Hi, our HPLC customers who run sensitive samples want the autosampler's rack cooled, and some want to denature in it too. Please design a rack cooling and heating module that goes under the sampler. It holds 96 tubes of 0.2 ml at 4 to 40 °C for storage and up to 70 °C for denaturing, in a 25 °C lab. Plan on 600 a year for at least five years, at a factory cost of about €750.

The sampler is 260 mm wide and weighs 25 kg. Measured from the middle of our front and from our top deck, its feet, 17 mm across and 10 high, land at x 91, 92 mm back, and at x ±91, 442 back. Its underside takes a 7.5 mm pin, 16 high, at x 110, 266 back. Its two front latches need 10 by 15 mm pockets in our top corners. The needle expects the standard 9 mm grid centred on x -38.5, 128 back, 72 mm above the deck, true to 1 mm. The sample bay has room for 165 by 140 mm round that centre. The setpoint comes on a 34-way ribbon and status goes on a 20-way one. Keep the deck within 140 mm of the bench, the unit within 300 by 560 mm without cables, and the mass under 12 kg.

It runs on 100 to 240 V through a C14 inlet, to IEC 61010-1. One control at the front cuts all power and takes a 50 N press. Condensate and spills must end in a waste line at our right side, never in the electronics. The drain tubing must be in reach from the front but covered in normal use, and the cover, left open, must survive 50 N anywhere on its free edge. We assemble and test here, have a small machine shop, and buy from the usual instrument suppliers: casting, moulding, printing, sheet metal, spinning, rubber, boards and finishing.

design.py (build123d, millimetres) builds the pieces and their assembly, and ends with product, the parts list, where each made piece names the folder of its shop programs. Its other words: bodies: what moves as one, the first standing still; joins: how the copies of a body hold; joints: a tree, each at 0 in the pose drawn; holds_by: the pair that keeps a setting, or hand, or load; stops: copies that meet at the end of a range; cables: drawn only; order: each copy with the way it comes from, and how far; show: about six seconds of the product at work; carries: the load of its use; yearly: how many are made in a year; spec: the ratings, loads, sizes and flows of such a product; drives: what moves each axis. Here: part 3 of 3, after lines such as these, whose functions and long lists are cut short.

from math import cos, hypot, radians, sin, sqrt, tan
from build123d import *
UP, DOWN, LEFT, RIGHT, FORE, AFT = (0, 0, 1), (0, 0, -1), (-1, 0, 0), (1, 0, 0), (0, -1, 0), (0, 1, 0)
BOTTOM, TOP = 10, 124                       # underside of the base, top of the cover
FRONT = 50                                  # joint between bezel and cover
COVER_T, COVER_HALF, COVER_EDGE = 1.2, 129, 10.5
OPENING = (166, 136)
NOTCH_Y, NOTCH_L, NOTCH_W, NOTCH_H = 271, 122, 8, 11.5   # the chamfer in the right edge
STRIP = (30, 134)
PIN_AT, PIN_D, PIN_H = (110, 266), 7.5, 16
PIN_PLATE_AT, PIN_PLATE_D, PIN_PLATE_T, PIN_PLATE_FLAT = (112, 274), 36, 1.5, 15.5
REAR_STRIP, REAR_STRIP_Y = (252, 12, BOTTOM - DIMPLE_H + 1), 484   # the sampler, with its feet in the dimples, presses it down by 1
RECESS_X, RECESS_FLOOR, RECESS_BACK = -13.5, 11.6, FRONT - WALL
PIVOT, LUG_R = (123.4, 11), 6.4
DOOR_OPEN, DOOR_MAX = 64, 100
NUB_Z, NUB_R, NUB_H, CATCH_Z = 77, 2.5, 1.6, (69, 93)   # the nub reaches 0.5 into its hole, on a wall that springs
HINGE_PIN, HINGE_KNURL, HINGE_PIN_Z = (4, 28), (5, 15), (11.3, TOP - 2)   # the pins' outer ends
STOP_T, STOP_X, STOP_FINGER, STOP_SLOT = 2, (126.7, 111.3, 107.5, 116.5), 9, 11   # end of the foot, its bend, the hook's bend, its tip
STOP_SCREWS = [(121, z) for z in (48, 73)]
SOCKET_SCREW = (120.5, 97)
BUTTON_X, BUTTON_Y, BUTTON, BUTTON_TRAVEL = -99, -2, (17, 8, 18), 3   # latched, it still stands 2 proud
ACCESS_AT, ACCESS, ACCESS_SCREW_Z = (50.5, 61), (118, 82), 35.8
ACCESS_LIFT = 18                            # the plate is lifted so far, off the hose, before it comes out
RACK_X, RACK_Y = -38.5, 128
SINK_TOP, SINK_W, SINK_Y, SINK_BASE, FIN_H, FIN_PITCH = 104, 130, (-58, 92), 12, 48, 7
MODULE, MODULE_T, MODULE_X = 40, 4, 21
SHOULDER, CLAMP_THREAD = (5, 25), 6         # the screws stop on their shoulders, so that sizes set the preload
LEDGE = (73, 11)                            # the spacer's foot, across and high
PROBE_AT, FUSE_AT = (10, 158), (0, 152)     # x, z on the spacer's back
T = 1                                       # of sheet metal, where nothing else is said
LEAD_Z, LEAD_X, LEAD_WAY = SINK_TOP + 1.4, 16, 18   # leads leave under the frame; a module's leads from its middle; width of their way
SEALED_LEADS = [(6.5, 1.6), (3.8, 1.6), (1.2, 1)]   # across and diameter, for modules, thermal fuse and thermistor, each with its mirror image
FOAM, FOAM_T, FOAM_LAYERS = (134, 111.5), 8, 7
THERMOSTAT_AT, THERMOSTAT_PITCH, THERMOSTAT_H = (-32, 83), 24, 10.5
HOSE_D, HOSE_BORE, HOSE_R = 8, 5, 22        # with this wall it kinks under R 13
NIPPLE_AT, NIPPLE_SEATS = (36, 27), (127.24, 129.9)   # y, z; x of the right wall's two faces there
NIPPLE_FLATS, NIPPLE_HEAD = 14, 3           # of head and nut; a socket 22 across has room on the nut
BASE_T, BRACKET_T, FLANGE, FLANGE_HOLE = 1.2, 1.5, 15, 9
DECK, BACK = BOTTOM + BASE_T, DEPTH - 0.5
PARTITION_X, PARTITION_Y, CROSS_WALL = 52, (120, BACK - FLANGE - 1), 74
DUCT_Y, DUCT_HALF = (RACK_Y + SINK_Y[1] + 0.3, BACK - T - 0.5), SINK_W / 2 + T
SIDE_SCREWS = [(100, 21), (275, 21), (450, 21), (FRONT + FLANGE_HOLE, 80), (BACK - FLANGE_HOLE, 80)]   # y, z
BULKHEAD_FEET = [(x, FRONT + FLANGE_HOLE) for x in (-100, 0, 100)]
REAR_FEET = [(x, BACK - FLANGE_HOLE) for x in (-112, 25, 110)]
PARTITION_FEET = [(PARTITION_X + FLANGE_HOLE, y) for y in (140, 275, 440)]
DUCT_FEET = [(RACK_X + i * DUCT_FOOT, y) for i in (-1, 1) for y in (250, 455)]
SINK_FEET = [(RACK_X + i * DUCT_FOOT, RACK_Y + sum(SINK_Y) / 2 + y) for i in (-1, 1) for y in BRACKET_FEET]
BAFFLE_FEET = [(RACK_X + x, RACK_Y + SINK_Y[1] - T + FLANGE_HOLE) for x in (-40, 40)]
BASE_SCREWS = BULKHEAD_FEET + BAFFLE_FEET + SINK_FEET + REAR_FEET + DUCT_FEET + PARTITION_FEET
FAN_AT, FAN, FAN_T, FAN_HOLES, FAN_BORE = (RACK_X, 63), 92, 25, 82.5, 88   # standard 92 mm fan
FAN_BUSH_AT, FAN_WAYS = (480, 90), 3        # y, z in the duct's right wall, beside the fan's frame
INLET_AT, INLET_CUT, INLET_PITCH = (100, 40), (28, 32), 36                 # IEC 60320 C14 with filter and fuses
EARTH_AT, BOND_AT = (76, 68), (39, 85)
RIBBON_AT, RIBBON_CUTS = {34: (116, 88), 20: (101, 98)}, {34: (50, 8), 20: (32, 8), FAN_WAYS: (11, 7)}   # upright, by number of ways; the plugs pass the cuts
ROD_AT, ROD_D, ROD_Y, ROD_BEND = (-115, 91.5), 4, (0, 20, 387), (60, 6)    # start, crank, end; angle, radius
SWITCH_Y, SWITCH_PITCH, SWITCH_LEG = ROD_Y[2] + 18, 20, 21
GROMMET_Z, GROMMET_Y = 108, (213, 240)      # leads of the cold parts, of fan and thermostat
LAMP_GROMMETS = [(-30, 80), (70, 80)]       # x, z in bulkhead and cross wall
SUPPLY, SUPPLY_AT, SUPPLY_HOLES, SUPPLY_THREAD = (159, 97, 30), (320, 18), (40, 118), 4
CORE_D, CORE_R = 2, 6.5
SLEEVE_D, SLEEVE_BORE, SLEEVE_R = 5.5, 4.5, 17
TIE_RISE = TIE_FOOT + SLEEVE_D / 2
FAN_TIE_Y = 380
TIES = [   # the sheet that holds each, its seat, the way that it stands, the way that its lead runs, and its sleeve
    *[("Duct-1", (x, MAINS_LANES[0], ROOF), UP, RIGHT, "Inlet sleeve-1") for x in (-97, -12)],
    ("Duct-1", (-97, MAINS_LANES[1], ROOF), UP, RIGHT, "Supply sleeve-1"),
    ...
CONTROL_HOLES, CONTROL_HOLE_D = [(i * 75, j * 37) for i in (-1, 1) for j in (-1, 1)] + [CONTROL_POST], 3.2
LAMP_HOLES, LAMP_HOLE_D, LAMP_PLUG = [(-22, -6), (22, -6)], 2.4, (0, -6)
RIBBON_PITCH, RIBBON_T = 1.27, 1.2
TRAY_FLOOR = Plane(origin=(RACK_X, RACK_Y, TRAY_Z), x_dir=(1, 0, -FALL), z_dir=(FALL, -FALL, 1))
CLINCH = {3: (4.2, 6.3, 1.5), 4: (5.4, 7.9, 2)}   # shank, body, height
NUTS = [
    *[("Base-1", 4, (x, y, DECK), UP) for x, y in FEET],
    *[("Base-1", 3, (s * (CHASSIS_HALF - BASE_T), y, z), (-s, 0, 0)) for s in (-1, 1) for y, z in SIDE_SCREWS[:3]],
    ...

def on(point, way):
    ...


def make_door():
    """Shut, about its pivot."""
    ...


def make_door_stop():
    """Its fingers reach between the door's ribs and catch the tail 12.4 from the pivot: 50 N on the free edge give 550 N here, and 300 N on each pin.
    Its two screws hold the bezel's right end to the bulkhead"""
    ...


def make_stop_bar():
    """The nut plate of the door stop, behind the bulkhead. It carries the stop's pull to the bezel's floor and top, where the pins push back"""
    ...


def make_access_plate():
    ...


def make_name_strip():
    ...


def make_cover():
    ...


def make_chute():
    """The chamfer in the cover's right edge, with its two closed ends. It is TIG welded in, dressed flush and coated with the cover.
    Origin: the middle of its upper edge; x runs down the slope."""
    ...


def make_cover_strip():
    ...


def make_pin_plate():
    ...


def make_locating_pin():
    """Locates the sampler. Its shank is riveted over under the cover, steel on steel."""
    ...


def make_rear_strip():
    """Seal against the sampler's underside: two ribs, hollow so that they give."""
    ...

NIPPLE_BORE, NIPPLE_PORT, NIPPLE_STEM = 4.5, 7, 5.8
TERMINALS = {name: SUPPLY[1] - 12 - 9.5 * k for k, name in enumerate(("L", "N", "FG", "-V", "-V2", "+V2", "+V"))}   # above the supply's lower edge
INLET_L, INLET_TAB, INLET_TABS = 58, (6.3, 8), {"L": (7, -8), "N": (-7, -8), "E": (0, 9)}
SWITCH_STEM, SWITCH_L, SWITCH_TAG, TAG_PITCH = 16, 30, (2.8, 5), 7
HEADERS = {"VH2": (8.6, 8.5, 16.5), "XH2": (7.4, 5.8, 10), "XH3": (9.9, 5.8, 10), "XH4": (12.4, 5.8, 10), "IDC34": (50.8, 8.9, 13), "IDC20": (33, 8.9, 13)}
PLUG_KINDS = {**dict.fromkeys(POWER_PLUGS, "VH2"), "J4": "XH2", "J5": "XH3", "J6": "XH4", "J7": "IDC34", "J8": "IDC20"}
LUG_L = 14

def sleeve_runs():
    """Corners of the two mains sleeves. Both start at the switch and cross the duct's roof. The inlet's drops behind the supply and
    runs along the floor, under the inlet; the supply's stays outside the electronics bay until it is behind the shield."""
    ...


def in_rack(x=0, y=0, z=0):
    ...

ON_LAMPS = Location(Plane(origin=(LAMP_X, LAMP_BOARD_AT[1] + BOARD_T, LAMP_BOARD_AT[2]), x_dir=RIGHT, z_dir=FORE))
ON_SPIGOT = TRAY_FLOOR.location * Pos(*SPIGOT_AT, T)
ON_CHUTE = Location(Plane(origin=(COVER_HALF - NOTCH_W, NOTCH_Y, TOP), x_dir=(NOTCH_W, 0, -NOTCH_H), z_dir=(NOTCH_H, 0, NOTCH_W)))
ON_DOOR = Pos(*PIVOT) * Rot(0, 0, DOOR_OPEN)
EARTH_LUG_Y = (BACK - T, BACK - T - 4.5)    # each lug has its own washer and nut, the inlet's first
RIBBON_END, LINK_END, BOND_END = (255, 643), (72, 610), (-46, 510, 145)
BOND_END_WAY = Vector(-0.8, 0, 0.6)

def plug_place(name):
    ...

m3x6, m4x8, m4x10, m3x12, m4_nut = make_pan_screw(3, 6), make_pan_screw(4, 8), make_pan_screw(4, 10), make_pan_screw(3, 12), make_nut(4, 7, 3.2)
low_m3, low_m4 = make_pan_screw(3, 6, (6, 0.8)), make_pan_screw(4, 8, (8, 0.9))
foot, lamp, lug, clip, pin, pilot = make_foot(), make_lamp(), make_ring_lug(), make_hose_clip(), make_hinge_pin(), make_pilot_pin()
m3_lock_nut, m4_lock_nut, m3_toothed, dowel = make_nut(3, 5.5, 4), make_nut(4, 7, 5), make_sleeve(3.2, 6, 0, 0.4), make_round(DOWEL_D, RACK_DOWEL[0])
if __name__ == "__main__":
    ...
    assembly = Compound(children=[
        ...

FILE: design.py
        *[on((s * SOCKET_SCREW[0], RECESS_BACK, SOCKET_SCREW[1]), FORE) * m3x6 for s in (-1, 1)],  # Socket screw
        Pos(ACCESS_AT[0], RECESS_BACK, ACCESS_AT[1]) * Rot(90, 0, 0) * make_access_plate(),  # Access plate-1
        *[on((ACCESS_AT[0], RECESS_BACK - T, ACCESS_AT[1] + k * ACCESS_SCREW_Z), FORE) * low_m4 for k in (-1, 1)],  # Access screw
        make_door_stop(),  # Door stop-1
        Pos(0, FRONT + T, 0) * make_stop_bar(),  # Stop bar-1
        *[on((x, RECESS_BACK - STOP_T, z), FORE) * m4x10 for x, z in STOP_SCREWS],  # Stop screw
        ON_DOOR * make_door(),  # Door-1
        ON_DOOR * Pos(-PIVOT[0], -PIVOT[1]) * make_name_strip(),  # Name strip-1
        *[on((*PIVOT, z), way) * pin for z, way in zip(HINGE_PIN_Z, (UP, DOWN))],  # Hinge pin

        Pos(0, 0, TOP) * make_cover(),  # Cover-1
        *[on((s * COVER_HALF, y, z), (s, 0, 0)) * m3x6 for s in (-1, 1) for y, z in SIDE_SCREWS[:-1]],  # Cover screw
        *[on((s * COVER_HALF, *SIDE_SCREWS[-1]), (s, 0, 0)) * m3_toothed for s in (-1, 1)],  # Cover washer
        *[on((s * (COVER_HALF + 0.4), *SIDE_SCREWS[-1]), (s, 0, 0)) * m3x6 for s in (-1, 1)],  # Cover screw
        Pos(in_rack((OPENING[0] + STRIP[0]) / 2, (OPENING[1] - STRIP[1]) / 2, TOP)) * make_cover_strip(),  # Cover strip-1
        ON_CHUTE * make_chute(),  # Chute-1
        Pos(*PIN_PLATE_AT, TOP) * make_pin_plate(),  # Pin plate-1
        Pos(*PIN_AT, TOP + PIN_PLATE_T) * make_locating_pin(),  # Locating pin-1
        Pos(0, REAR_STRIP_Y, TOP) * make_rear_strip(),  # Rear strip-1
    ])


# ---------------------------------------------------------------- wiring
def bends(corners, r):
    """Point and heading at the ends of a line that runs straight from corner to corner, and at both ends of each of its bends."""
    line = [Vector(c) for c, following in zip(corners, (*corners[1:], None)) if c != following]
    ways = [(b - a).normalized() for a, b in zip(line, line[1:])]
    stops = [(line[0], ways[0])]
    for corner, before, after in zip(line[1:], ways, ways[1:]):
        back = r * tan(radians(before.get_angle(after) / 2))
        stops += [(corner - before * back, before), (corner + after * back, after)]
    return stops + [(line[-1], ways[-1])]


def cable(d, colour, stops):
    stops = [s for s, following in zip(stops, stops[1:]) if (following[0] - s[0]).length > 0.3] + stops[-1:]
    return {"d": d, "finish": f"{colour} plastic", "through": [["case", list(p), list(w)] for p, w in stops]}


def lead(d, colour, *corners, r=None):
    return cable(d, colour, bends(corners, r or 3.5 * d))


RAINBOW = ("#6b4226", "#b3301e", "#d9801e", "#d8bc30", "#3c7a46", "#27407e", "#5c3d78", "#7d8082", "#dcdcd6", "#1c1c1c")


def ribbon(ways, stations):
    """The conductors of a flat cable; each station is its middle, its heading and the way across it."""
    return [{"d": RIBBON_T, "finish": f"{RAINBOW[k % 10]} plastic",
             "through": [["case", list(Vector(p) + Vector(across).normalized() * (k - (ways - 1) / 2) * RIBBON_PITCH), list(Vector(heading).normalized())] for p, heading, across in stations]}
            for k in range(ways)]


def plug_top(name, along=0):
    return tuple((plug_place(name) * Pos(along, 0, HEADERS[PLUG_KINDS[name]][2])).position)


def to_plug(name, along, reach, *corners):
    """The corners, then out to x = reach and back into the plug."""
    x, y, z = plug_top(name, along)
    return (*corners, (reach, *corners[-1][1:]), (reach, y, z), (x, y, z))


def from_header(name, lane, r=10):
    """A ribbon's first stations: out of its plug, past the shield's edge, and round into its lane."""
    x, y, z = plug_top(name)
    return [((x, y, z), RIGHT, UP), ((lane - r, y, z), RIGHT, UP), ((lane, y + r, z), AFT, UP)]


TERMINAL_X = PARTITION_X + T + 16.5


def to_supply(terminal, reach, *corners):
    """The corners, then forward along the supply and back into its terminal."""
    x, z = TERMINAL_X, SUPPLY_AT[1] + TERMINALS[terminal]
    return (*corners, (reach, SUPPLY_AT[0] + 30, z), (reach, SUPPLY_AT[0] - 9, z), (x, SUPPLY_AT[0] - 9, z), (x, SUPPLY_AT[0] + 2, z))


def from_frame(across):
    """On from the lead seal, under the tray, and through a drip loop to the partition."""
    y = GROMMET_Y[0] - 0.75 * across
    return ((RACK_X + across, y, LEAD_Z), (31, y, LEAD_Z), (39, y, LEAD_Z - 4), (47, y, GROMMET_Z))


def module_lead(x, y):
    return (in_rack(x, MODULE / 2 - 0.4, SINK_TOP + MODULE_T / 2), in_rack(x, y, SINK_TOP + MODULE_T / 2))


def inlet_tab(name):
    return (INLET_AT[0] + INLET_TABS[name][0], BACK - INLET_L - INLET_TAB[1], INLET_AT[1] + INLET_TABS[name][1])


def from_switch(run, i, j, onward):
    """From a tag of the switch through a sleeve, beside the other pole; onward gives the corners after the point where it leaves the sleeve."""
    middle, inside, across = bends(run, SLEEVE_R), [], Vector(DOWN) * i * (CORE_D / 2 + 0.05)
    for (point, way), (_, before) in zip(middle, [middle[0], *middle]):
        across -= (before + way) * across.dot(way) / (1 + before.dot(way))
        inside.append((point + across, way))
    (first, _), (last, _) = inside[0], inside[-1]
    x, z = ROD_AT[0] + i * TAG_PITCH / 2, ROD_AT[1] + j * TAG_PITCH / 2
    tag = (x, SWITCH_Y + BRACKET_T + SWITCH_L + SWITCH_TAG[1], z)
    return bends([tag, (x, first.Y, z), (x, first.Y, first.Z), tuple(first)], CORE_R) + inside + bends([tuple(last), *onward(last)], CORE_R)


def mains_leads(pole, i, colour):
    """One pole: inlet to switch, and switch to supply. At the supply it ends in a crimped ring under the terminal cover, which isn't drawn"""
    (x, y, z), (feed, back) = inlet_tab(pole), sleeve_runs()
    turn, height = y - 28, SUPPLY_AT[1] + TERMINALS[pole]
    to_inlet = lambda p: [(p.X, p.Y - 4, p.Z), (x, turn, p.Z), (x, turn, z), (x, y, z)]
    to_terminal = lambda p: [(p.X + 10 - 4 * i, p.Y, p.Z), (TERMINAL_X, p.Y + 4 + 3 * i, height), (TERMINAL_X, SUPPLY_AT[0] + 2, height)]
    return [cable(CORE_D, colour, from_switch(feed, i, -1, to_inlet)), cable(CORE_D, colour, from_switch(back, i, 1, to_terminal))]


def wiring():
    outer, inner = MODULE_X + LEAD_X, MODULE_X - LEAD_X
    (power_x, power_d), (fuse_x, fuse_d), (probe_x, probe_d) = SEALED_LEADS
    riser = LEDGE[0] / 2 + 3
    earth = inlet_tab("E")
    fuse_y, fuse_z, bond = MODULE / 2 + 2.4, FUSE_AT[1] - 7.5, Vector(BOND_END) - BOND_END_WAY * LUG_L + (0, 2.2, 0)
    cables = mains_leads("L", 1, "#6b4226") + mains_leads("N", -1, "#27407e") + [
        lead(2, "#5a9a30", earth, (earth[0], earth[1] - 20, earth[2]), (earth[0], earth[1] - 20, EARTH_AT[1]), (earth[0], BACK - T - 2.2, EARTH_AT[1]), (EARTH_AT[0] + LUG_L, BACK - T - 2.2, EARTH_AT[1])),
        lead(2, "#5a9a30", *to_supply("FG", 87, (EARTH_AT[0], EARTH_LUG_Y[1] - 2.2, EARTH_AT[1] + LUG_L), (EARTH_AT[0], EARTH_LUG_Y[1] - 2.2, 90), (87, 481, 90), (87, 460, 84)), r=6.5),
        lead(6.5, "#4a4e4e", (BOND_AT[0], BACK + 3.4, BOND_AT[1] + LUG_L), (BOND_AT[0] - 2, 508, 121), (2, 512, 130), (-22, bond.Y, 130.5), tuple(bond), r=24),
    ]
    for k, colour in enumerate(("#b3301e", "#3060a0", "#d8bc30", "#dcdcd6")):
        side, (first, _), (second, high) = k - 1.5, *LAMP_GROMMETS
        start, z = tuple((ON_LAMPS * Pos(LAMP_PLUG[0] + 2.5 * side, LAMP_PLUG[1], -HEADERS["XH4"][2])).position), high + 1.3 * side
        cables.append(lead(1.1, colour, *to_plug("J6", 2.5 * side, 84, start, (start[0], 34 - 1.3 * k, start[2]), (first, 34 - 1.3 * k, z), (first, 58, z), (32, 58, z), (32, 100, z), (second, 100, z), (second, 127, z))))
    for k, colour in enumerate(("#b3301e", "#1c1c1c", "#d8bc30")):
        # the fan's lead goes straight from the frame's side into the bush, which grips it: 17 mm lie in the duct, and all slack outside
        wall, up = RACK_X + DUCT_HALF, RIBBON_PITCH * (k - 1)
        y, z, tied = FAN_BUSH_AT[0], FAN_BUSH_AT[1] + up, wall + TIE_RISE
        cables.append(lead(RIBBON_T, colour, *to_plug("J5", 2.5 * (k - 1), 102 - up, (FAN_AT[0] + FAN / 2, y, z), (wall + 8, y, z), (tied, FAN_TIE_Y + 30, z),
                                                      (tied, FAN_TIE_Y - 100, z), (42, GROMMET_Y[1], GROMMET_Z - 3 + up))))
    cables.append(lead(power_d, "#1c1c1c", *module_lead(-inner, 28), *module_lead(inner, 28)[::-1], r=4.9))   # joins the pair in series, as bought
    for s, colour, terminal in ((1, "#b3301e", "+V"), (-1, "#1c1c1c", "-V")):
        x, y, z = plug_top("J1", -2 * s)
        height, tab = SUPPLY_AT[1] + TERMINALS[terminal], in_rack(THERMOSTAT_AT[0] + 4 * s, THERMOSTAT_AT[1] + 15, SINK_TOP + THERMOSTAT_H + 0.4)
        probe, lane = PROBE_AT[0] + 0.7 * s, GROMMET_Y[1] - 1.1 * s
        cables += [
            lead(2.2, colour, (x, y, z), (90, y, z), (90, SUPPLY_AT[0] - 9, height), (TERMINAL_X, SUPPLY_AT[0] - 9, height), (TERMINAL_X, SUPPLY_AT[0] + 2, height), r=6.8),
            lead(power_d, colour, *to_plug("J2", -2 * s, 88, *module_lead(s * outer, 42), in_rack(s * power_x, 42, LEAD_Z), *from_frame(s * power_x)), r=5),
            lead(fuse_d, "#d8bc30", *to_plug("J3", -2 * s, 92, in_rack(s * 6, fuse_y, fuse_z), in_rack(s * 11.5, fuse_y, fuse_z), in_rack(s * 11.5, 34, fuse_z),
                                           in_rack(s * fuse_x, riser, 135), in_rack(s * fuse_x, riser, LEAD_Z), *from_frame(s * fuse_x)), r=5),
            lead(probe_d, "#dcdcd6", *to_plug("J4", -1.25 * s, 96, in_rack(probe, MODULE / 2 + 2, PROBE_AT[1]), in_rack(probe, riser, PROBE_AT[1]),
                                            in_rack(s * probe_x, riser, 148), in_rack(s * probe_x, riser, LEAD_Z), *from_frame(s * probe_x))),
            lead(1.6, "#d9801e", *to_plug("J10", -2 * s, 88, tab, (tab[0], lane, tab[2]), (30, lane, tab[2]), (44, lane, GROMMET_Z + 2))),
        ]
    (wide_x, wide_z), (status_x, status_z) = RIBBON_AT[34], RIBBON_AT[20]
    cables += ribbon(34, [
        *from_header("J7", wide_x), ((wide_x, 460, wide_z), AFT, UP),
        ((wide_x, BACK + 3, wide_z), AFT, UP), ((112, 555, 62), (0, 1, -0.6), (0, 0.5, 0.86)), ((130, 580, 30), (1, 0, -0.25), (0.2, 0.1, 1)),
        ((151, 538, 22), (0.3, -1, 0), UP), ((169, 484, 21), (0.3, -1, 0), (-0.25, 0, 1)),
        ((190, 456, 18), (1, 0, 0), (0, -0.65, 0.75)), ((223, 470, 21), (1, 0.55, 0.05), (-0.3, -0.2, 0.93)), ((247, 502, 22), (0.1, 1, 0), UP),
        ((232, 528, 22), (-1, 0.6, 0), (0, -0.25, 1)), ((217, 560, 20), (0.1, 1, -0.1), (-0.4, 0, 0.9)), ((243, 605, 10), (0.5, 1, -0.2), (-1, 0, 0.35)), ((*RIBBON_END, 3.1), AFT, LEFT)])
    cables += ribbon(20, [
        *from_header("J8", status_x), ((status_x, 460, status_z), AFT, UP),
        ((status_x, BACK + 3, status_z), AFT, UP), ((96, 527, 114), (-0.35, 1, 0.5), (-0.85, -0.4, 0.25)), ((79, 552, 120.5), (-0.6, 1, 0), (-1, -0.3, -0.05)),
        ((70, 570, 92), (0, 0.15, -1), LEFT), ((LINK_END[0], 580, 25), DOWN, LEFT), ((*LINK_END, 3.1), AFT, LEFT)])
    return cables


# ---------------------------------------------------------------- product
BEIGE, CREAM, ZINC, STEEL = "#c4c0b2", "#d6d2c2", "zinc steel", "stainless steel"
GALVANISED, HOUSING = "galvanised steel DX51D", "ABS V0"


def made(material, finish, **more):
    return {"material": material, "finish": finish, **more}


def bought(name, material=None, finish=None, grams=None, **more):
    return {key: value for key, value in {"bought": name, "material": material, "finish": finish, "grams": grams, **more}.items() if value is not None}


def thread(male, d, pitch, start, end):
    return {"male": male, "d": d, "pitch": pitch, "from": list(start), "to": list(end)}


def copies(name, first, last=None):
    """The first so many copies, or those from first to last."""
    return [f"{name}-{k}" for k in (range(first, last + 1) if last else range(1, first + 1))]


def put(names, way=None, travel=20, **more):
    step = {"put": [names] if isinstance(names, str) else names, **more}
    return {**step, "from": list(way), "travel": travel} if way else step


def nut_name(nut):
    return f"Clinch nut M{nut[1]}-{[n for n in NUTS if n[1] == nut[1]].index(nut) + 1}"


def with_nuts(host):
    """The steps that lay a sheet down and press its nuts in."""
    nuts = [nut for nut in NUTS if nut[0] == host]
    return [put(host), *(put([nut_name(nut) for nut in nuts if nut[3] == way], way, 5) for way in sorted({nut[3] for nut in nuts}))]


def ties(host, way):
    return put([f"Cable tie-{k}" for k, tie in enumerate(TIES, 1) if tie[0] == host and tie[2] == way], way, 8)


def base_screws(feet):
    return put([f"Base screw-{BASE_SCREWS.index(p) + 1}" for p in feet], DOWN, 10)


MADE = {
    "Cover": made("steel DC01", f"{BEIGE} paint"),
    "Cover strip": made("steel DC01", f"{BEIGE} paint"),
    "Chute": made("steel DC01", f"{BEIGE} paint"),
    "Pin plate": made("stainless steel 304", STEEL),
    "Locating pin": made("stainless steel 304", STEEL, set=True),
    "Rear strip": made("rubber EPDM", "black rubber"),
    "Bezel": made(HOUSING, f"{BEIGE} plastic"),
    "Door": made(HOUSING, f"{BEIGE} plastic"),
    "Hinge pin": made("stainless steel 303", STEEL),
    "Door stop": made("stainless steel 304", STEEL),
    "Stop bar": made("mild steel S235", ZINC),
    "Left socket": made(HOUSING, "#4f9484 plastic"),
    "Right socket": made(HOUSING, "#4f9484 plastic"),
    "Access plate": made("steel DC01", "#cfcec8 paint"),
    "Overlay": made("PET", "#c6c2bf plastic"),
    "Label": made("PET", "#e2e4e6 plastic"),
    "Name strip": made("PET", "#c6c2bf plastic"),
    "Button": made(HOUSING, f"{CREAM} plastic"),
    "Push rod": made("stainless steel 304", STEEL),
    "Coupler": made("aluminium 6061-T6", "aluminium"),
    **{name: made(GALVANISED, ZINC) for name in ("Base", "Bulkhead", "Rear panel", "Partition", "Duct", "Baffle", "Sink bracket", "Switch bracket", "Fan plate", "Mains shield")},
    "Heat sink": made("aluminium 6063-T6", "aluminium"),
    **{name: made("aluminium 6061-T6", "aluminium") for name in ("Spacer block", "Cold plate", "Rack block")},
    "Well plate": made("aluminium 6061-T6", "black anodised"),
    "Clamp bush": made("acetal (POM)", "white plastic"),
    "Frame": made("PC-ABS V0", "black plastic"),
    "Shroud": made("PC-ABS V0", f"{BEIGE} plastic"),
    **{name: made("stainless steel 304", STEEL) for name in ("Tray", "Spigot", "Surround", "Surround back")},
    **{name: made("foam", "black foam") for name in ("Sink gasket", "Shroud gasket", "Rack gasket")},
    "Insulation": made("foam", "dark grey foam"),
    "Drain nipple": made("stainless steel 303", STEEL, threads=[thread(True, 10, 1, (0, 0, -1.5), (0, 0, -11)), thread(False, 6, 1, (0, 0, NIPPLE_HEAD), (0, 0, NIPPLE_HEAD - NIPPLE_PORT))]),
    "Control board": made("FR4", "green plastic"),
    "Lamp board": made("FR4", "green plastic"),
}
FAN_NAME, SWITCH_NAME = "axial fan 92 x 25 with brushless DC motor, 24 V 3 W, two ball bearings, tachometer", "push-push mains switch, two poles, 250 V 5 A, 3 mm travel"
BOUGHT = {
    **{name: bought("ISO7045 M3x6") for name in ("Base screw", "Cover screw", "Partition screw", "Board screw", "Sensor screw", "Switch screw", "Socket screw", "Fan plate screw", "Shield screw")},
    "Bracket screw": bought("ISO7045 M3x8"),
    "Stop screw": bought("ISO7045 M4x10", finish=STEEL),
    **{name: bought("ISO7045 M4x8") for name in ("Bezel screw", "Bond screw", "Foot screw")},
    "Fan nut": bought("ISO10511 M4"),
    **{f"Clinch nut M{d}": bought(f"CLINCH M{d}") for d in CLINCH},
    "Earth nut": bought("ISO4032 M4"),
    "Inlet nut": bought("ISO10511 M3"),
    "Inlet screw": bought("ISO7045 M3x10"),
    "Supply screw": bought("ISO7045 M3x4"),
    "Frame screw": bought("ISO7045 M3x12", finish=STEEL),
    "Fan screw": bought("ISO7045 M4x35"),
    "Shroud screw": bought("ISO7045 M2.5x8", finish=STEEL),
    "Spacer screw": bought("ISO10642 M4x16", finish=STEEL),
    "Clamp screw": bought("socket shoulder screw 5 x 25, thread M4 x 6, A2", "stainless steel 304", STEEL,   # set with threadlocker
                          threads=[thread(True, 4, 0.7, (0, 0, -SHOULDER[1]), (0, 0, -SHOULDER[1] - CLAMP_THREAD))]),
    "Rack dowel": bought("ISO2338 4x20", finish=STEEL),
    "Sink dowel": bought("ISO2338 4x10", finish=STEEL),
    "Pilot pin": bought("self-clinching flush-head pilot pin 4 x 6", "steel C45", ZINC),
    "Lamp screw": bought("TAPPING 2.2x6.5"),
    "Surround screw": bought("ultra-low head cross-recessed screw M3 x 6, A2", "stainless steel 304", STEEL, threads=[thread(True, 3, 0.5, (0, 0, 0), (0, 0, -6))]),
    "Access screw": bought("ultra-low head cross-recessed screw M4 x 8, A2", "stainless steel 304", STEEL, threads=[thread(True, 4, 0.7, (0, 0, 0), (0, 0, -8))]),
    "Rack screw": bought("countersunk cross-recessed screw M2.5 x 25, ISO 7046, A2", "stainless steel 304", STEEL, threads=[thread(True, 2.5, 0.45, (0, 0, -1.1), (0, 0, -25))]),
    "Toothed washer": bought("toothed lock washer M4, DIN 6798 A", "spring steel", ZINC),
    "Cover washer": bought("toothed lock washer M3, DIN 6798 A", "spring steel", ZINC),   # its teeth cut the coat, and earth the cover
    "Set screw": bought("ISO4026 M3x3"),   # set with threadlocker
    "Clamp washer": bought("large washer M5, ISO 7093, A2", "stainless steel 304", STEEL),
    "Nipple washer": bought("ISO7089 M10", finish=STEEL),
    "Nipple nut": bought("panel nut M10 x 1, 14 across flats, 4 thick, A2", "stainless steel 304", STEEL, threads=[thread(False, 10, 1, (0, 0, 0), (0, 0, 4))]),   # set with threadlocker
    "Frame insert": bought("closed-end knurled heat-set insert M3 x 7", "brass C360", "brass", threads=[thread(False, 3, 0.5, (0, 0, 0), (0, 0, -6))]),
    "Bezel insert": bought("INSERT M4x6"),
    "Standoff": bought("STANDOFF M3x8"),
    "Earth stud": bought("STUD M4x12"),
    "Disc springs": bought("pre-stacked pack of six disc springs 15 x 5.2 x 0.7 in series, 7.5 free, 560 N at 6", "stainless spring steel 301", STEEL),
    "Foot": bought("screw-on rubber foot 20 x 10 with a moulded-in steel washer", "rubber", "black rubber"),
    "Grommet": bought("rubber grommet for a 12 mm hole", "rubber", "black rubber"),
    "Large grommet": bought("rubber grommet for a 20 mm hole", "rubber", "black rubber"),
    "Wide ribbon bush": bought("split snap-in strain relief bush for flat cable, 34 ways", "PA6", "black plastic"),
    "Lead seal": bought("neutral-cure silicone sealant", "silicone", "white rubber"),
    "Ribbon bush": bought("split snap-in strain relief bush for flat cable, 20 ways", "PA6", "black plastic"),
    "Fan bush": bought("split snap-in strain relief bush for flat cable, 3 ways", "PA6", "black plastic"),
    "Cable tie": bought("push-mount cable tie 2.5 wide, for a 4.8 mm hole", "PA6", "white plastic"),
    **{name: bought("silicone-coated glass sleeving 4.5 x 5.5, 4 kV", "silicone", "black rubber") for name in ("Inlet sleeve", "Supply sleeve")},
    "Switch receptacle": bought("fully insulated push-on receptacle 2.8 x 0.8", "PA6", "#b3301e plastic", 0.5),
    "Inlet receptacle": bought("fully insulated push-on receptacle 6.3 x 0.8", "PA6", "#b3301e plastic", 1),
    "Drain hose": bought("silicone hose 5 x 8", "silicone", "clear", tube=HOSE_D),
    "Hose clip": bought("spring band hose clip 8", "stainless spring steel 301", STEEL),
    "Ring lug": bought("crimp ring terminal M4", "copper", "tin"),
    "Peltier module": bought("Peltier module 40 x 40 x 4, 127 couples, 12 V 55 W, edge sealed, lapped to +-0.02; a matched pair in series on one plug", "ceramic", "white plastic", 24),
    "Thermistor": bought("NTC thermistor probe 10 k, 4 x 20, potted, with leads and plug", "stainless steel 304", STEEL, 2),
    "Thermal fuse": bought("thermal fuse 98 C 10 A in a screw lug, with leads and plug", "copper", "tin", 2),
    "Thermostat": bought("bimetal thermostat KSD301, opens at 75 C, 10 A", "bakelite", "black plastic", 5),
    "Fan frame": bought(FAN_NAME, "PBT-GF30", "black plastic", 70),
    "Fan rotor": bought(FAN_NAME, "PBT-GF30", "black plastic", 30),
    "Fan guard": bought("finger guard for a 92 mm fan", "mild steel S235", "chrome", 22),
    "Supply": bought("enclosed switching power supply 100-240 V to 24 V 150 W, 159 x 97 x 30, with terminal cover", "aluminium 5052-H32", "aluminium", 480,
                     threads=[thread(False, 3, 0.5, (u, SUPPLY[1] / 2, 0), (u, SUPPLY[1] / 2, SUPPLY_THREAD)) for u in SUPPLY_HOLES]),
    "Mains inlet": bought("IEC C14 mains inlet with filter and two T3.15 A fuses, 250 V", "PBT-GF30", "black plastic", 60),
    "Switch body": bought(SWITCH_NAME, "PBT-GF30", "black plastic", 10, threads=[thread(False, 3, 0.5, (0, k * SWITCH_PITCH / 2, 0), (0, k * SWITCH_PITCH / 2, 2.5)) for k in (-1, 1)]),
    "Switch plunger": bought(SWITCH_NAME, "PBT-GF30", "white plastic", 1),
    "Green lamp": bought("LED 3 mm green 20 mA", "PC", "#1f6b3a plastic", 0.2),
    "Red lamp": bought("LED 3 mm red 20 mA", "PC", "#7a1f18 plastic", 0.2),
    "Power connector": bought("JST VH header and plug, 2 ways, 10 A", "PA6", "white plastic", 2),
    "Thermistor connector": bought("JST XH header and plug, 2 ways", "PA6", "white plastic", 1),
    "Fan connector": bought("JST XH header and plug, 3 ways", "PA6", "white plastic", 1),
    "Lamp connector": bought("JST XH header and plug, 4 ways", "PA6", "white plastic", 1),
    "Sampler connector": bought("IDC box header and plug, 34 ways", "PBT-GF30", "black plastic", 8),
    "Status connector": bought("IDC box header and plug, 20 ways", "PBT-GF30", "black plastic", 5),
    "Sampler plug": bought("IDC ribbon plug, 34 ways", "PBT-GF30", "black plastic", 5),
    "Status plug": bought("IDC ribbon plug, 20 ways", "PBT-GF30", "black plastic", 3),
}
CONNECTORS = copies("Power connector", 4) + ["Thermistor connector-1", "Fan connector-1", "Lamp connector-1", "Sampler connector-1", "Status connector-1"]
LEDS = copies("Green lamp", 2) + ["Red lamp-1"]

product = {
    "name": "Thermoelectric rack module of an HPLC autosampler",
    "yearly": 600,
    "pieces": {**{name: {"folder": name.lower().replace(" ", "_"), **piece} for name, piece in MADE.items()}, **BOUGHT},
    "bodies": {
        "case": ["Base-1"],
        "door": ["Door-1", "Name strip-1", *copies("Hinge pin", 2)],
        "button": ["Button-1", "Push rod-1", "Coupler-1", *copies("Set screw", 2), "Switch plunger-1"],
        "impeller": ["Fan rotor-1"],
    },
    "joins": [
        *[[name, "Door-1", "press"] for name in copies("Hinge pin", 2)],
        ["Button-1", "Push rod-1", "glue"], ["Thermistor-1", "Spacer block-1", "glue"],
        ["Overlay-1", "Bezel-1", "glue"], ["Label-1", "Bezel-1", "glue"], ["Name strip-1", "Door-1", "glue"], ["Cover strip-1", "Cover-1", "glue"], ["Rear strip-1", "Cover-1", "glue"],
        # the inserts are knurled, and melted into their holes
        *[[name, "Bezel-1", "press"] for name in copies("Bezel insert", 2)],
        *[[name, "Frame-1", "press"] for name in copies("Frame insert", 2)],
        # TIG welds: the tray's are tight all round and made from below, the chute's are dressed flush
        *[[name, "Tray-1", "weld"] for name in ("Surround-1", "Surround back-1", "Spigot-1")], ["Surround back-1", "Surround-1", "weld"], ["Chute-1", "Cover-1", "weld"],
        ["Locating pin-1", "Cover-1", "stake"], ["Locating pin-1", "Pin plate-1", "stake"],
        *[[name, "Spacer block-1", "press"] for name in copies("Rack dowel", 2)], ["Sink dowel-1", "Heat sink-1", "press"],
        # nuts, pilot pins, standoffs and stud are clinched: the sheet flows into their grooves
        *[[name, "Base-1", "press"] for name in copies("Pilot pin", 3)], ["Pilot pin-4", "Cover-1", "press"],
        *[[nut_name(nut), nut[0], "press"] for nut in NUTS],
        *[[name, "Partition-1", "press"] for name in copies("Standoff", len(CONTROL_HOLES))], ["Earth stud-1", "Rear panel-1", "press"],
        # the grommets are squeezed through their holes, and held by their lips
        *[[name, "Partition-1", "press"] for name in copies("Large grommet", 2) + ["Large grommet-4"] + copies("Grommet", 2)],
        ["Large grommet-3", "Bulkhead-1", "press"],
        ["Lead seal-1", "Heat sink-1", "glue"], ["Fan bush-1", "Duct-1", "snap"], *[[name, "Rear panel-1", "snap"] for name in ("Ribbon bush-1", "Wide ribbon bush-1")],
        *[[f"Cable tie-{k}", host, "snap"] for k, (host, *_) in enumerate(TIES, 1)],
        *[[f"Cable tie-{k}", sleeve, "clamp"] for k, (*_, sleeve) in enumerate(TIES, 1) if sleeve],
        # a receptacle is pushed on its tab, and grips it with two rolled springs, which aren't drawn
        *[[name, "Switch body-1", "press"] for name in copies("Switch receptacle", 4)], *[[name, "Mains inlet-1", "press"] for name in copies("Inlet receptacle", 3)],
        ["Drain hose-1", "Spigot-1", "press"], ["Drain hose-1", "Drain nipple-1", "press"],
        *[[name, "Drain hose-1", "clamp"] for name in copies("Hose clip", 2)],
        # only the header of a connector is soldered, and its plug pulls out
        *[[name, "Control board-1", "solder"] for name in CONNECTORS],
        *[[name, "Lamp board-1", "solder"] for name in LEDS + ["Lamp connector-2"]],
    ],
    "joints": [
        # the nub holds the shut door with about 6 N; anywhere else it swings freely
        {"name": "door", "type": "hinge", "on": "case", "moves": "door", "at": [*PIVOT, NUB_Z], "axis": list(UP), "range": [-DOOR_OPEN, DOOR_MAX - DOOR_OPEN], "holds_by": ["Door-1", "Bezel-1"]},
        {"name": "button", "type": "slide", "on": "case", "moves": "button", "at": [ROD_AT[0], SWITCH_Y, ROD_AT[1]], "axis": list(AFT), "range": [0, BUTTON_TRAVEL], "holds_by": ["Switch body-1", "Switch plunger-1"]},
        {"name": "fan", "type": "hinge", "on": "case", "moves": "impeller", "at": [FAN_AT[0], BACK - FAN_T / 2, FAN_AT[1]], "axis": list(FORE)},   # this way round it blows out at the rear
    ],
    "stops": [
        {"joint": "door", "at": -DOOR_OPEN, "between": ["Door-1", "Bezel-1"]},
        {"joint": "door", "at": DOOR_MAX - DOOR_OPEN, "between": ["Door-1", "Door stop-1"]},
        {"joint": "button", "at": 0, "between": ["Switch plunger-1", "Switch body-1"]},
        {"joint": "button", "at": BUTTON_TRAVEL, "between": ["Switch plunger-1", "Switch body-1"]},
    ],
    "drives": [{"joint": "fan", "by": ["Fan frame-1", "Fan rotor-1"], "rated": 0.006, "peak": 0.012, "speed": 16800}],
    # Mains, 100 to 240 V, 2.5 A at most: inlet with fuses and filter > both poles of the switch > supply. The power button cuts everything.
    #   Each pair lies in a sleeve of its own, tied at both ends and between; the tabs have insulated receptacles, and the supply's terminals a cover and the shield.
    # Earth: inlet > stud on the rear panel > supply; two toothed washers bond the cover, and the grey lead the sampler.
    # 24 V, 6.5 A: supply > J1 > F1 > H-bridge and chokes > J2, both modules > J3, thermal fuse > J10, sink thermostat (4.5 A).
    #   The supply limits at 9.1 A at most, which these tracks, plugs and leads bear.
    # 24 V, 0.13 A, behind F2 (0.5 A): J5 > bush in the duct's wall > fan, with its tachometer wire back to the controller.
    # 5 V, 45 mA, from the board's regulator behind F3 (0.5 A): controller, thermistor on J4, lamps on J6.
    # Signals: setpoint over the 34-way ribbon on J7, status over the 20-way ribbon on J8.
    "cables": wiring(),
    "order": [
        *with_nuts("Base-1"), put(copies("Pilot pin", 3), DOWN, 8), ties("Base-1", UP),
        put(copies("Foot", 4), DOWN), put(copies("Foot screw", 4), DOWN),
        {"group": "air guide", "steps": with_nuts("Baffle-1")},
        put("@air guide", UP, 40), base_screws(BAFFLE_FEET),
        {"group": "air duct", "steps": [*with_nuts("Duct-1"), ties("Duct-1", UP), ties("Duct-1", RIGHT)]},
        put("@air duct", UP, 120), base_screws(DUCT_FEET),
        # modules, thermal fuse and thermistor each come with leads and plug; the leads are laid in the open, before frame and foam go on
        {"group": "cold parts", "steps": [
            put("Spacer block-1"), put(copies("Rack dowel", 2), UP, 10), put("Thermistor-1", AFT, 25), put("Thermal fuse-1", AFT), put("Sensor screw-1", AFT),
            put(copies("Clamp bush", 4), UP, 55)]},
        {"group": "box", "steps": [put("Frame-1"), put(copies("Frame insert", 2), FORE, 10)]},
        {"group": "gutter", "steps": [put("Surround-1"), put("Surround back-1", AFT), put("Tray-1", DOWN, 30), put("Spigot-1", -TRAY_FLOOR.z_dir)]},
        {"group": "left leg", "steps": with_nuts("Sink bracket-1")},
        {"group": "right leg", "steps": with_nuts("Sink bracket-2")},
        {"group": "stack", "steps": [
            put("Heat sink-1"), put("Sink dowel-1", RIGHT, 10),
            put("@left leg", LEFT), put(copies("Bracket screw", 2), LEFT), put("@right leg", RIGHT), put(copies("Bracket screw", 3, 4), RIGHT),
            put("Thermostat-1", UP), put(copies("Sensor screw", 2, 3), UP),
            put("Sink gasket-1", UP), put(copies("Peltier module", 2), UP), put("@cold parts", UP),
            put(copies("Clamp washer", 4), UP, 45), put(copies("Disc springs", 4), UP, 45), put(copies("Clamp screw", 4), UP, 70),
            put("Lead seal-1", in_place="poured"), put("@box", UP, 80), put(copies("Frame screw", 4), UP, 60),
            put("@gutter", path=[[0, -1, 0], [0, 0, 80]]), put(copies("Surround screw", 2), FORE, 10),
            *[put(layer, UP, 70) for layer in copies("Insulation", FOAM_LAYERS)], put("Shroud gasket-1", UP, 30), put("Cold plate-1", UP), put(copies("Spacer screw", 2), UP),
            put("Rack block-1", UP), put("Well plate-1", UP), put(copies("Rack screw", 5), UP, 30),
            put("Rack gasket-1", UP, 40), put("Shroud-1", UP, 50), put(copies("Shroud screw", 4), UP, 30)]},
        put("@stack", UP, 120), base_screws(SINK_FEET),

        # the front is built on the bench; for a repair it comes off whole, after the cover, three base screws, a set screw, the lamps' plug and the hose
        {"group": "lamps", "steps": [put("Lamp board-1"), put(LEDS, FORE), put("Lamp connector-2", AFT)]},
        {"group": "front", "steps": [
            put("Bezel-1"), put(copies("Bezel insert", 2), AFT, 10), put(["Overlay-1", "Label-1"], FORE, 10), put("@lamps", AFT, 50), put(copies("Lamp screw", 2), AFT, 50),
            put("Drain nipple-1", RIGHT, 30), put("Nipple washer-1", LEFT, 30), put("Nipple nut-1", LEFT, 30)]},
        {"group": "push button", "steps": [put("Push rod-1"), put("Button-1", FORE)]},
        {"group": "front wall", "steps": [
            *with_nuts("Bulkhead-1"), put("Large grommet-3", FORE, 6), put("Stop bar-1", AFT),
            put(["Left socket-1", "Right socket-1"], FORE), put(copies("Socket screw", 2), FORE, 30),
            put("@push button", FORE, 370), put("@front", FORE, 55), put(copies("Bezel screw", 2), AFT),
            put("Door stop-1", FORE, 50), put(copies("Stop screw", 2), FORE, 55)]},
        put("@front wall", FORE, 370), base_screws(BULKHEAD_FEET),
        # the hose is bent, and pushed on at both ends: from the open right side of the chassis, and in the recess
        put("Drain hose-1", in_place="threaded"), put(copies("Hose clip", 2), in_place="opened"),
        put("Access plate-1", path=[[0, 0, ACCESS_LIFT], [-3.5, -12, 0], [0, -45, 0]]), put(copies("Access screw", 2), FORE, 55),
        {"group": "controller", "steps": [put("Control board-1"), put(CONNECTORS, RIGHT)]},
        {"group": "electronics", "steps": [
            *with_nuts("Partition-1"), put(copies("Standoff", len(CONTROL_HOLES)), LEFT, 12), put(copies("Large grommet", 2) + copies("Grommet", 2), RIGHT, 6), put("Large grommet-4", FORE, 6),
            put("Mains shield-1", RIGHT), put(copies("Shield screw", 2), RIGHT, 40),
            put("Supply-1", RIGHT, 30), put(copies("Supply screw", 2), LEFT), put("@controller", RIGHT), put(copies("Board screw", len(CONTROL_HOLES)), RIGHT)]},
        put("@electronics", UP, 120), base_screws(PARTITION_FEET),
        {"group": "switch", "steps": [
            put("Switch bracket-1"), put(["Switch body-1", "Switch plunger-1"], AFT), put(copies("Switch screw", 2), FORE), put("Coupler-1", FORE), put("Set screw-2", UP)]},
        put("@switch", path=[[0, 12, 0], [0, 0, 60]]), put(copies("Switch screw", 3, 4), LEFT), put("Set screw-1", UP),   # the last screw sets the button's reach
        # the mains pairs come sleeved and crimped; they are threaded, small receptacles first, and tied while the rear is open
        put(["Inlet sleeve-1", "Supply sleeve-1"], in_place="threaded"), put(copies("Switch receptacle", 4), AFT, 8),
        {"group": "rear wall", "steps": [
            *with_nuts("Rear panel-1"), put("Earth stud-1", AFT), put(["Ribbon bush-1", "Wide ribbon bush-1"], FORE, 10),
            *[put(f"{name}-{k}", FORE) for k in (1, 2) for name in ("Ring lug", "Toothed washer", "Earth nut")],
            put("Ring lug-3", AFT), put("Toothed washer-3", AFT), put("Bond screw-1", AFT),
            put("Mains inlet-1", AFT, 70), put(copies("Inlet screw", 2), AFT), put(copies("Inlet nut", 2), FORE)]},
        put("@rear wall", AFT, 80), base_screws(REAR_FEET), put(copies("Partition screw", 2), AFT), put(copies("Inlet receptacle", 3), FORE, 12),
        {"group": "blower", "steps": [
            put("Fan plate-1"), put(["Fan frame-1", "Fan rotor-1"], FORE, 30), put("Fan guard-1", AFT), put(copies("Fan screw", 4), AFT, 40), put(copies("Fan nut", 4), FORE)]},
        # the fan's plug goes ahead through the cut in the duct; the lead is drawn after it from above, and the bush is shut on it once it is straight
        put("@blower", AFT, 40), put(copies("Fan plate screw", 4), AFT), put("Fan bush-1", path=[[8, 0, 0], [0, -30, 0], [0, 0, 60]]),
        {"group": "leaf", "steps": [put("Door-1"), put("Name strip-1", (sin(radians(DOOR_OPEN)), -cos(radians(DOOR_OPEN)), 0), 10)]},
        put("@leaf", path=[[0, -4.5, 0], [3.5, 0, 0], [0, -30, 0]]), put("Hinge pin-1", DOWN, 35), put("Hinge pin-2", UP, 35),
        {"group": "lid", "steps": [
            put("Cover-1"), put("Chute-1", (NOTCH_H, 0, NOTCH_W), 20), put("Pilot pin-4", UP, 8), put("Pin plate-1", UP), put("Locating pin-1", UP),
            put(["Cover strip-1", "Rear strip-1"], UP)]},
        put("@lid", UP, 200), put("Cover washer-1", LEFT), put("Cover washer-2", RIGHT),
        put(copies("Cover screw", 4) + ["Cover screw-9"], LEFT), put(copies("Cover screw", 5, 8) + ["Cover screw-10"], RIGHT),
        put(["Ring lug-4", "Sampler plug-1", "Status plug-1"], UP),   # these come crimped on their cables, and the plugs pass their windows
    ],
    "show": [
        {"move": {"door": DOOR_MAX - DOOR_OPEN}, "seconds": 0.8},
        {"move": {"door": -DOOR_OPEN}, "seconds": 1.4},
        {"move": {"button": BUTTON_TRAVEL}, "seconds": 0.5},
        {"light": True, "seconds": 0.5},
        {"move": {"fan": 2160}, "seconds": 2, "steady": True},
        {"move": {"door": 0}, "seconds": 1},
    ],
    "carries": [{"on": ["Cover-1"], "newtons": 250}],   # a sampler of 25 kg
    "spec": {
        "grams": 9000,
        "volts": 230, "watts": 150,
        "hot": {"Rack block-1": 70},
        "loads": [{"joint": "door", "newtons": 50}, {"joint": "button", "newtons": 50}],   # a firm hand
        # condensate: open tray > spigot > hose > nipple
        "flows": [{"of": "water", "bar": 0, "in": list((ON_SPIGOT * Pos(0, 0, -2)).position), "out": [NIPPLE_SEATS[1] + NIPPLE_HEAD - 2, *NIPPLE_AT], "bore": 4}],
    },
}
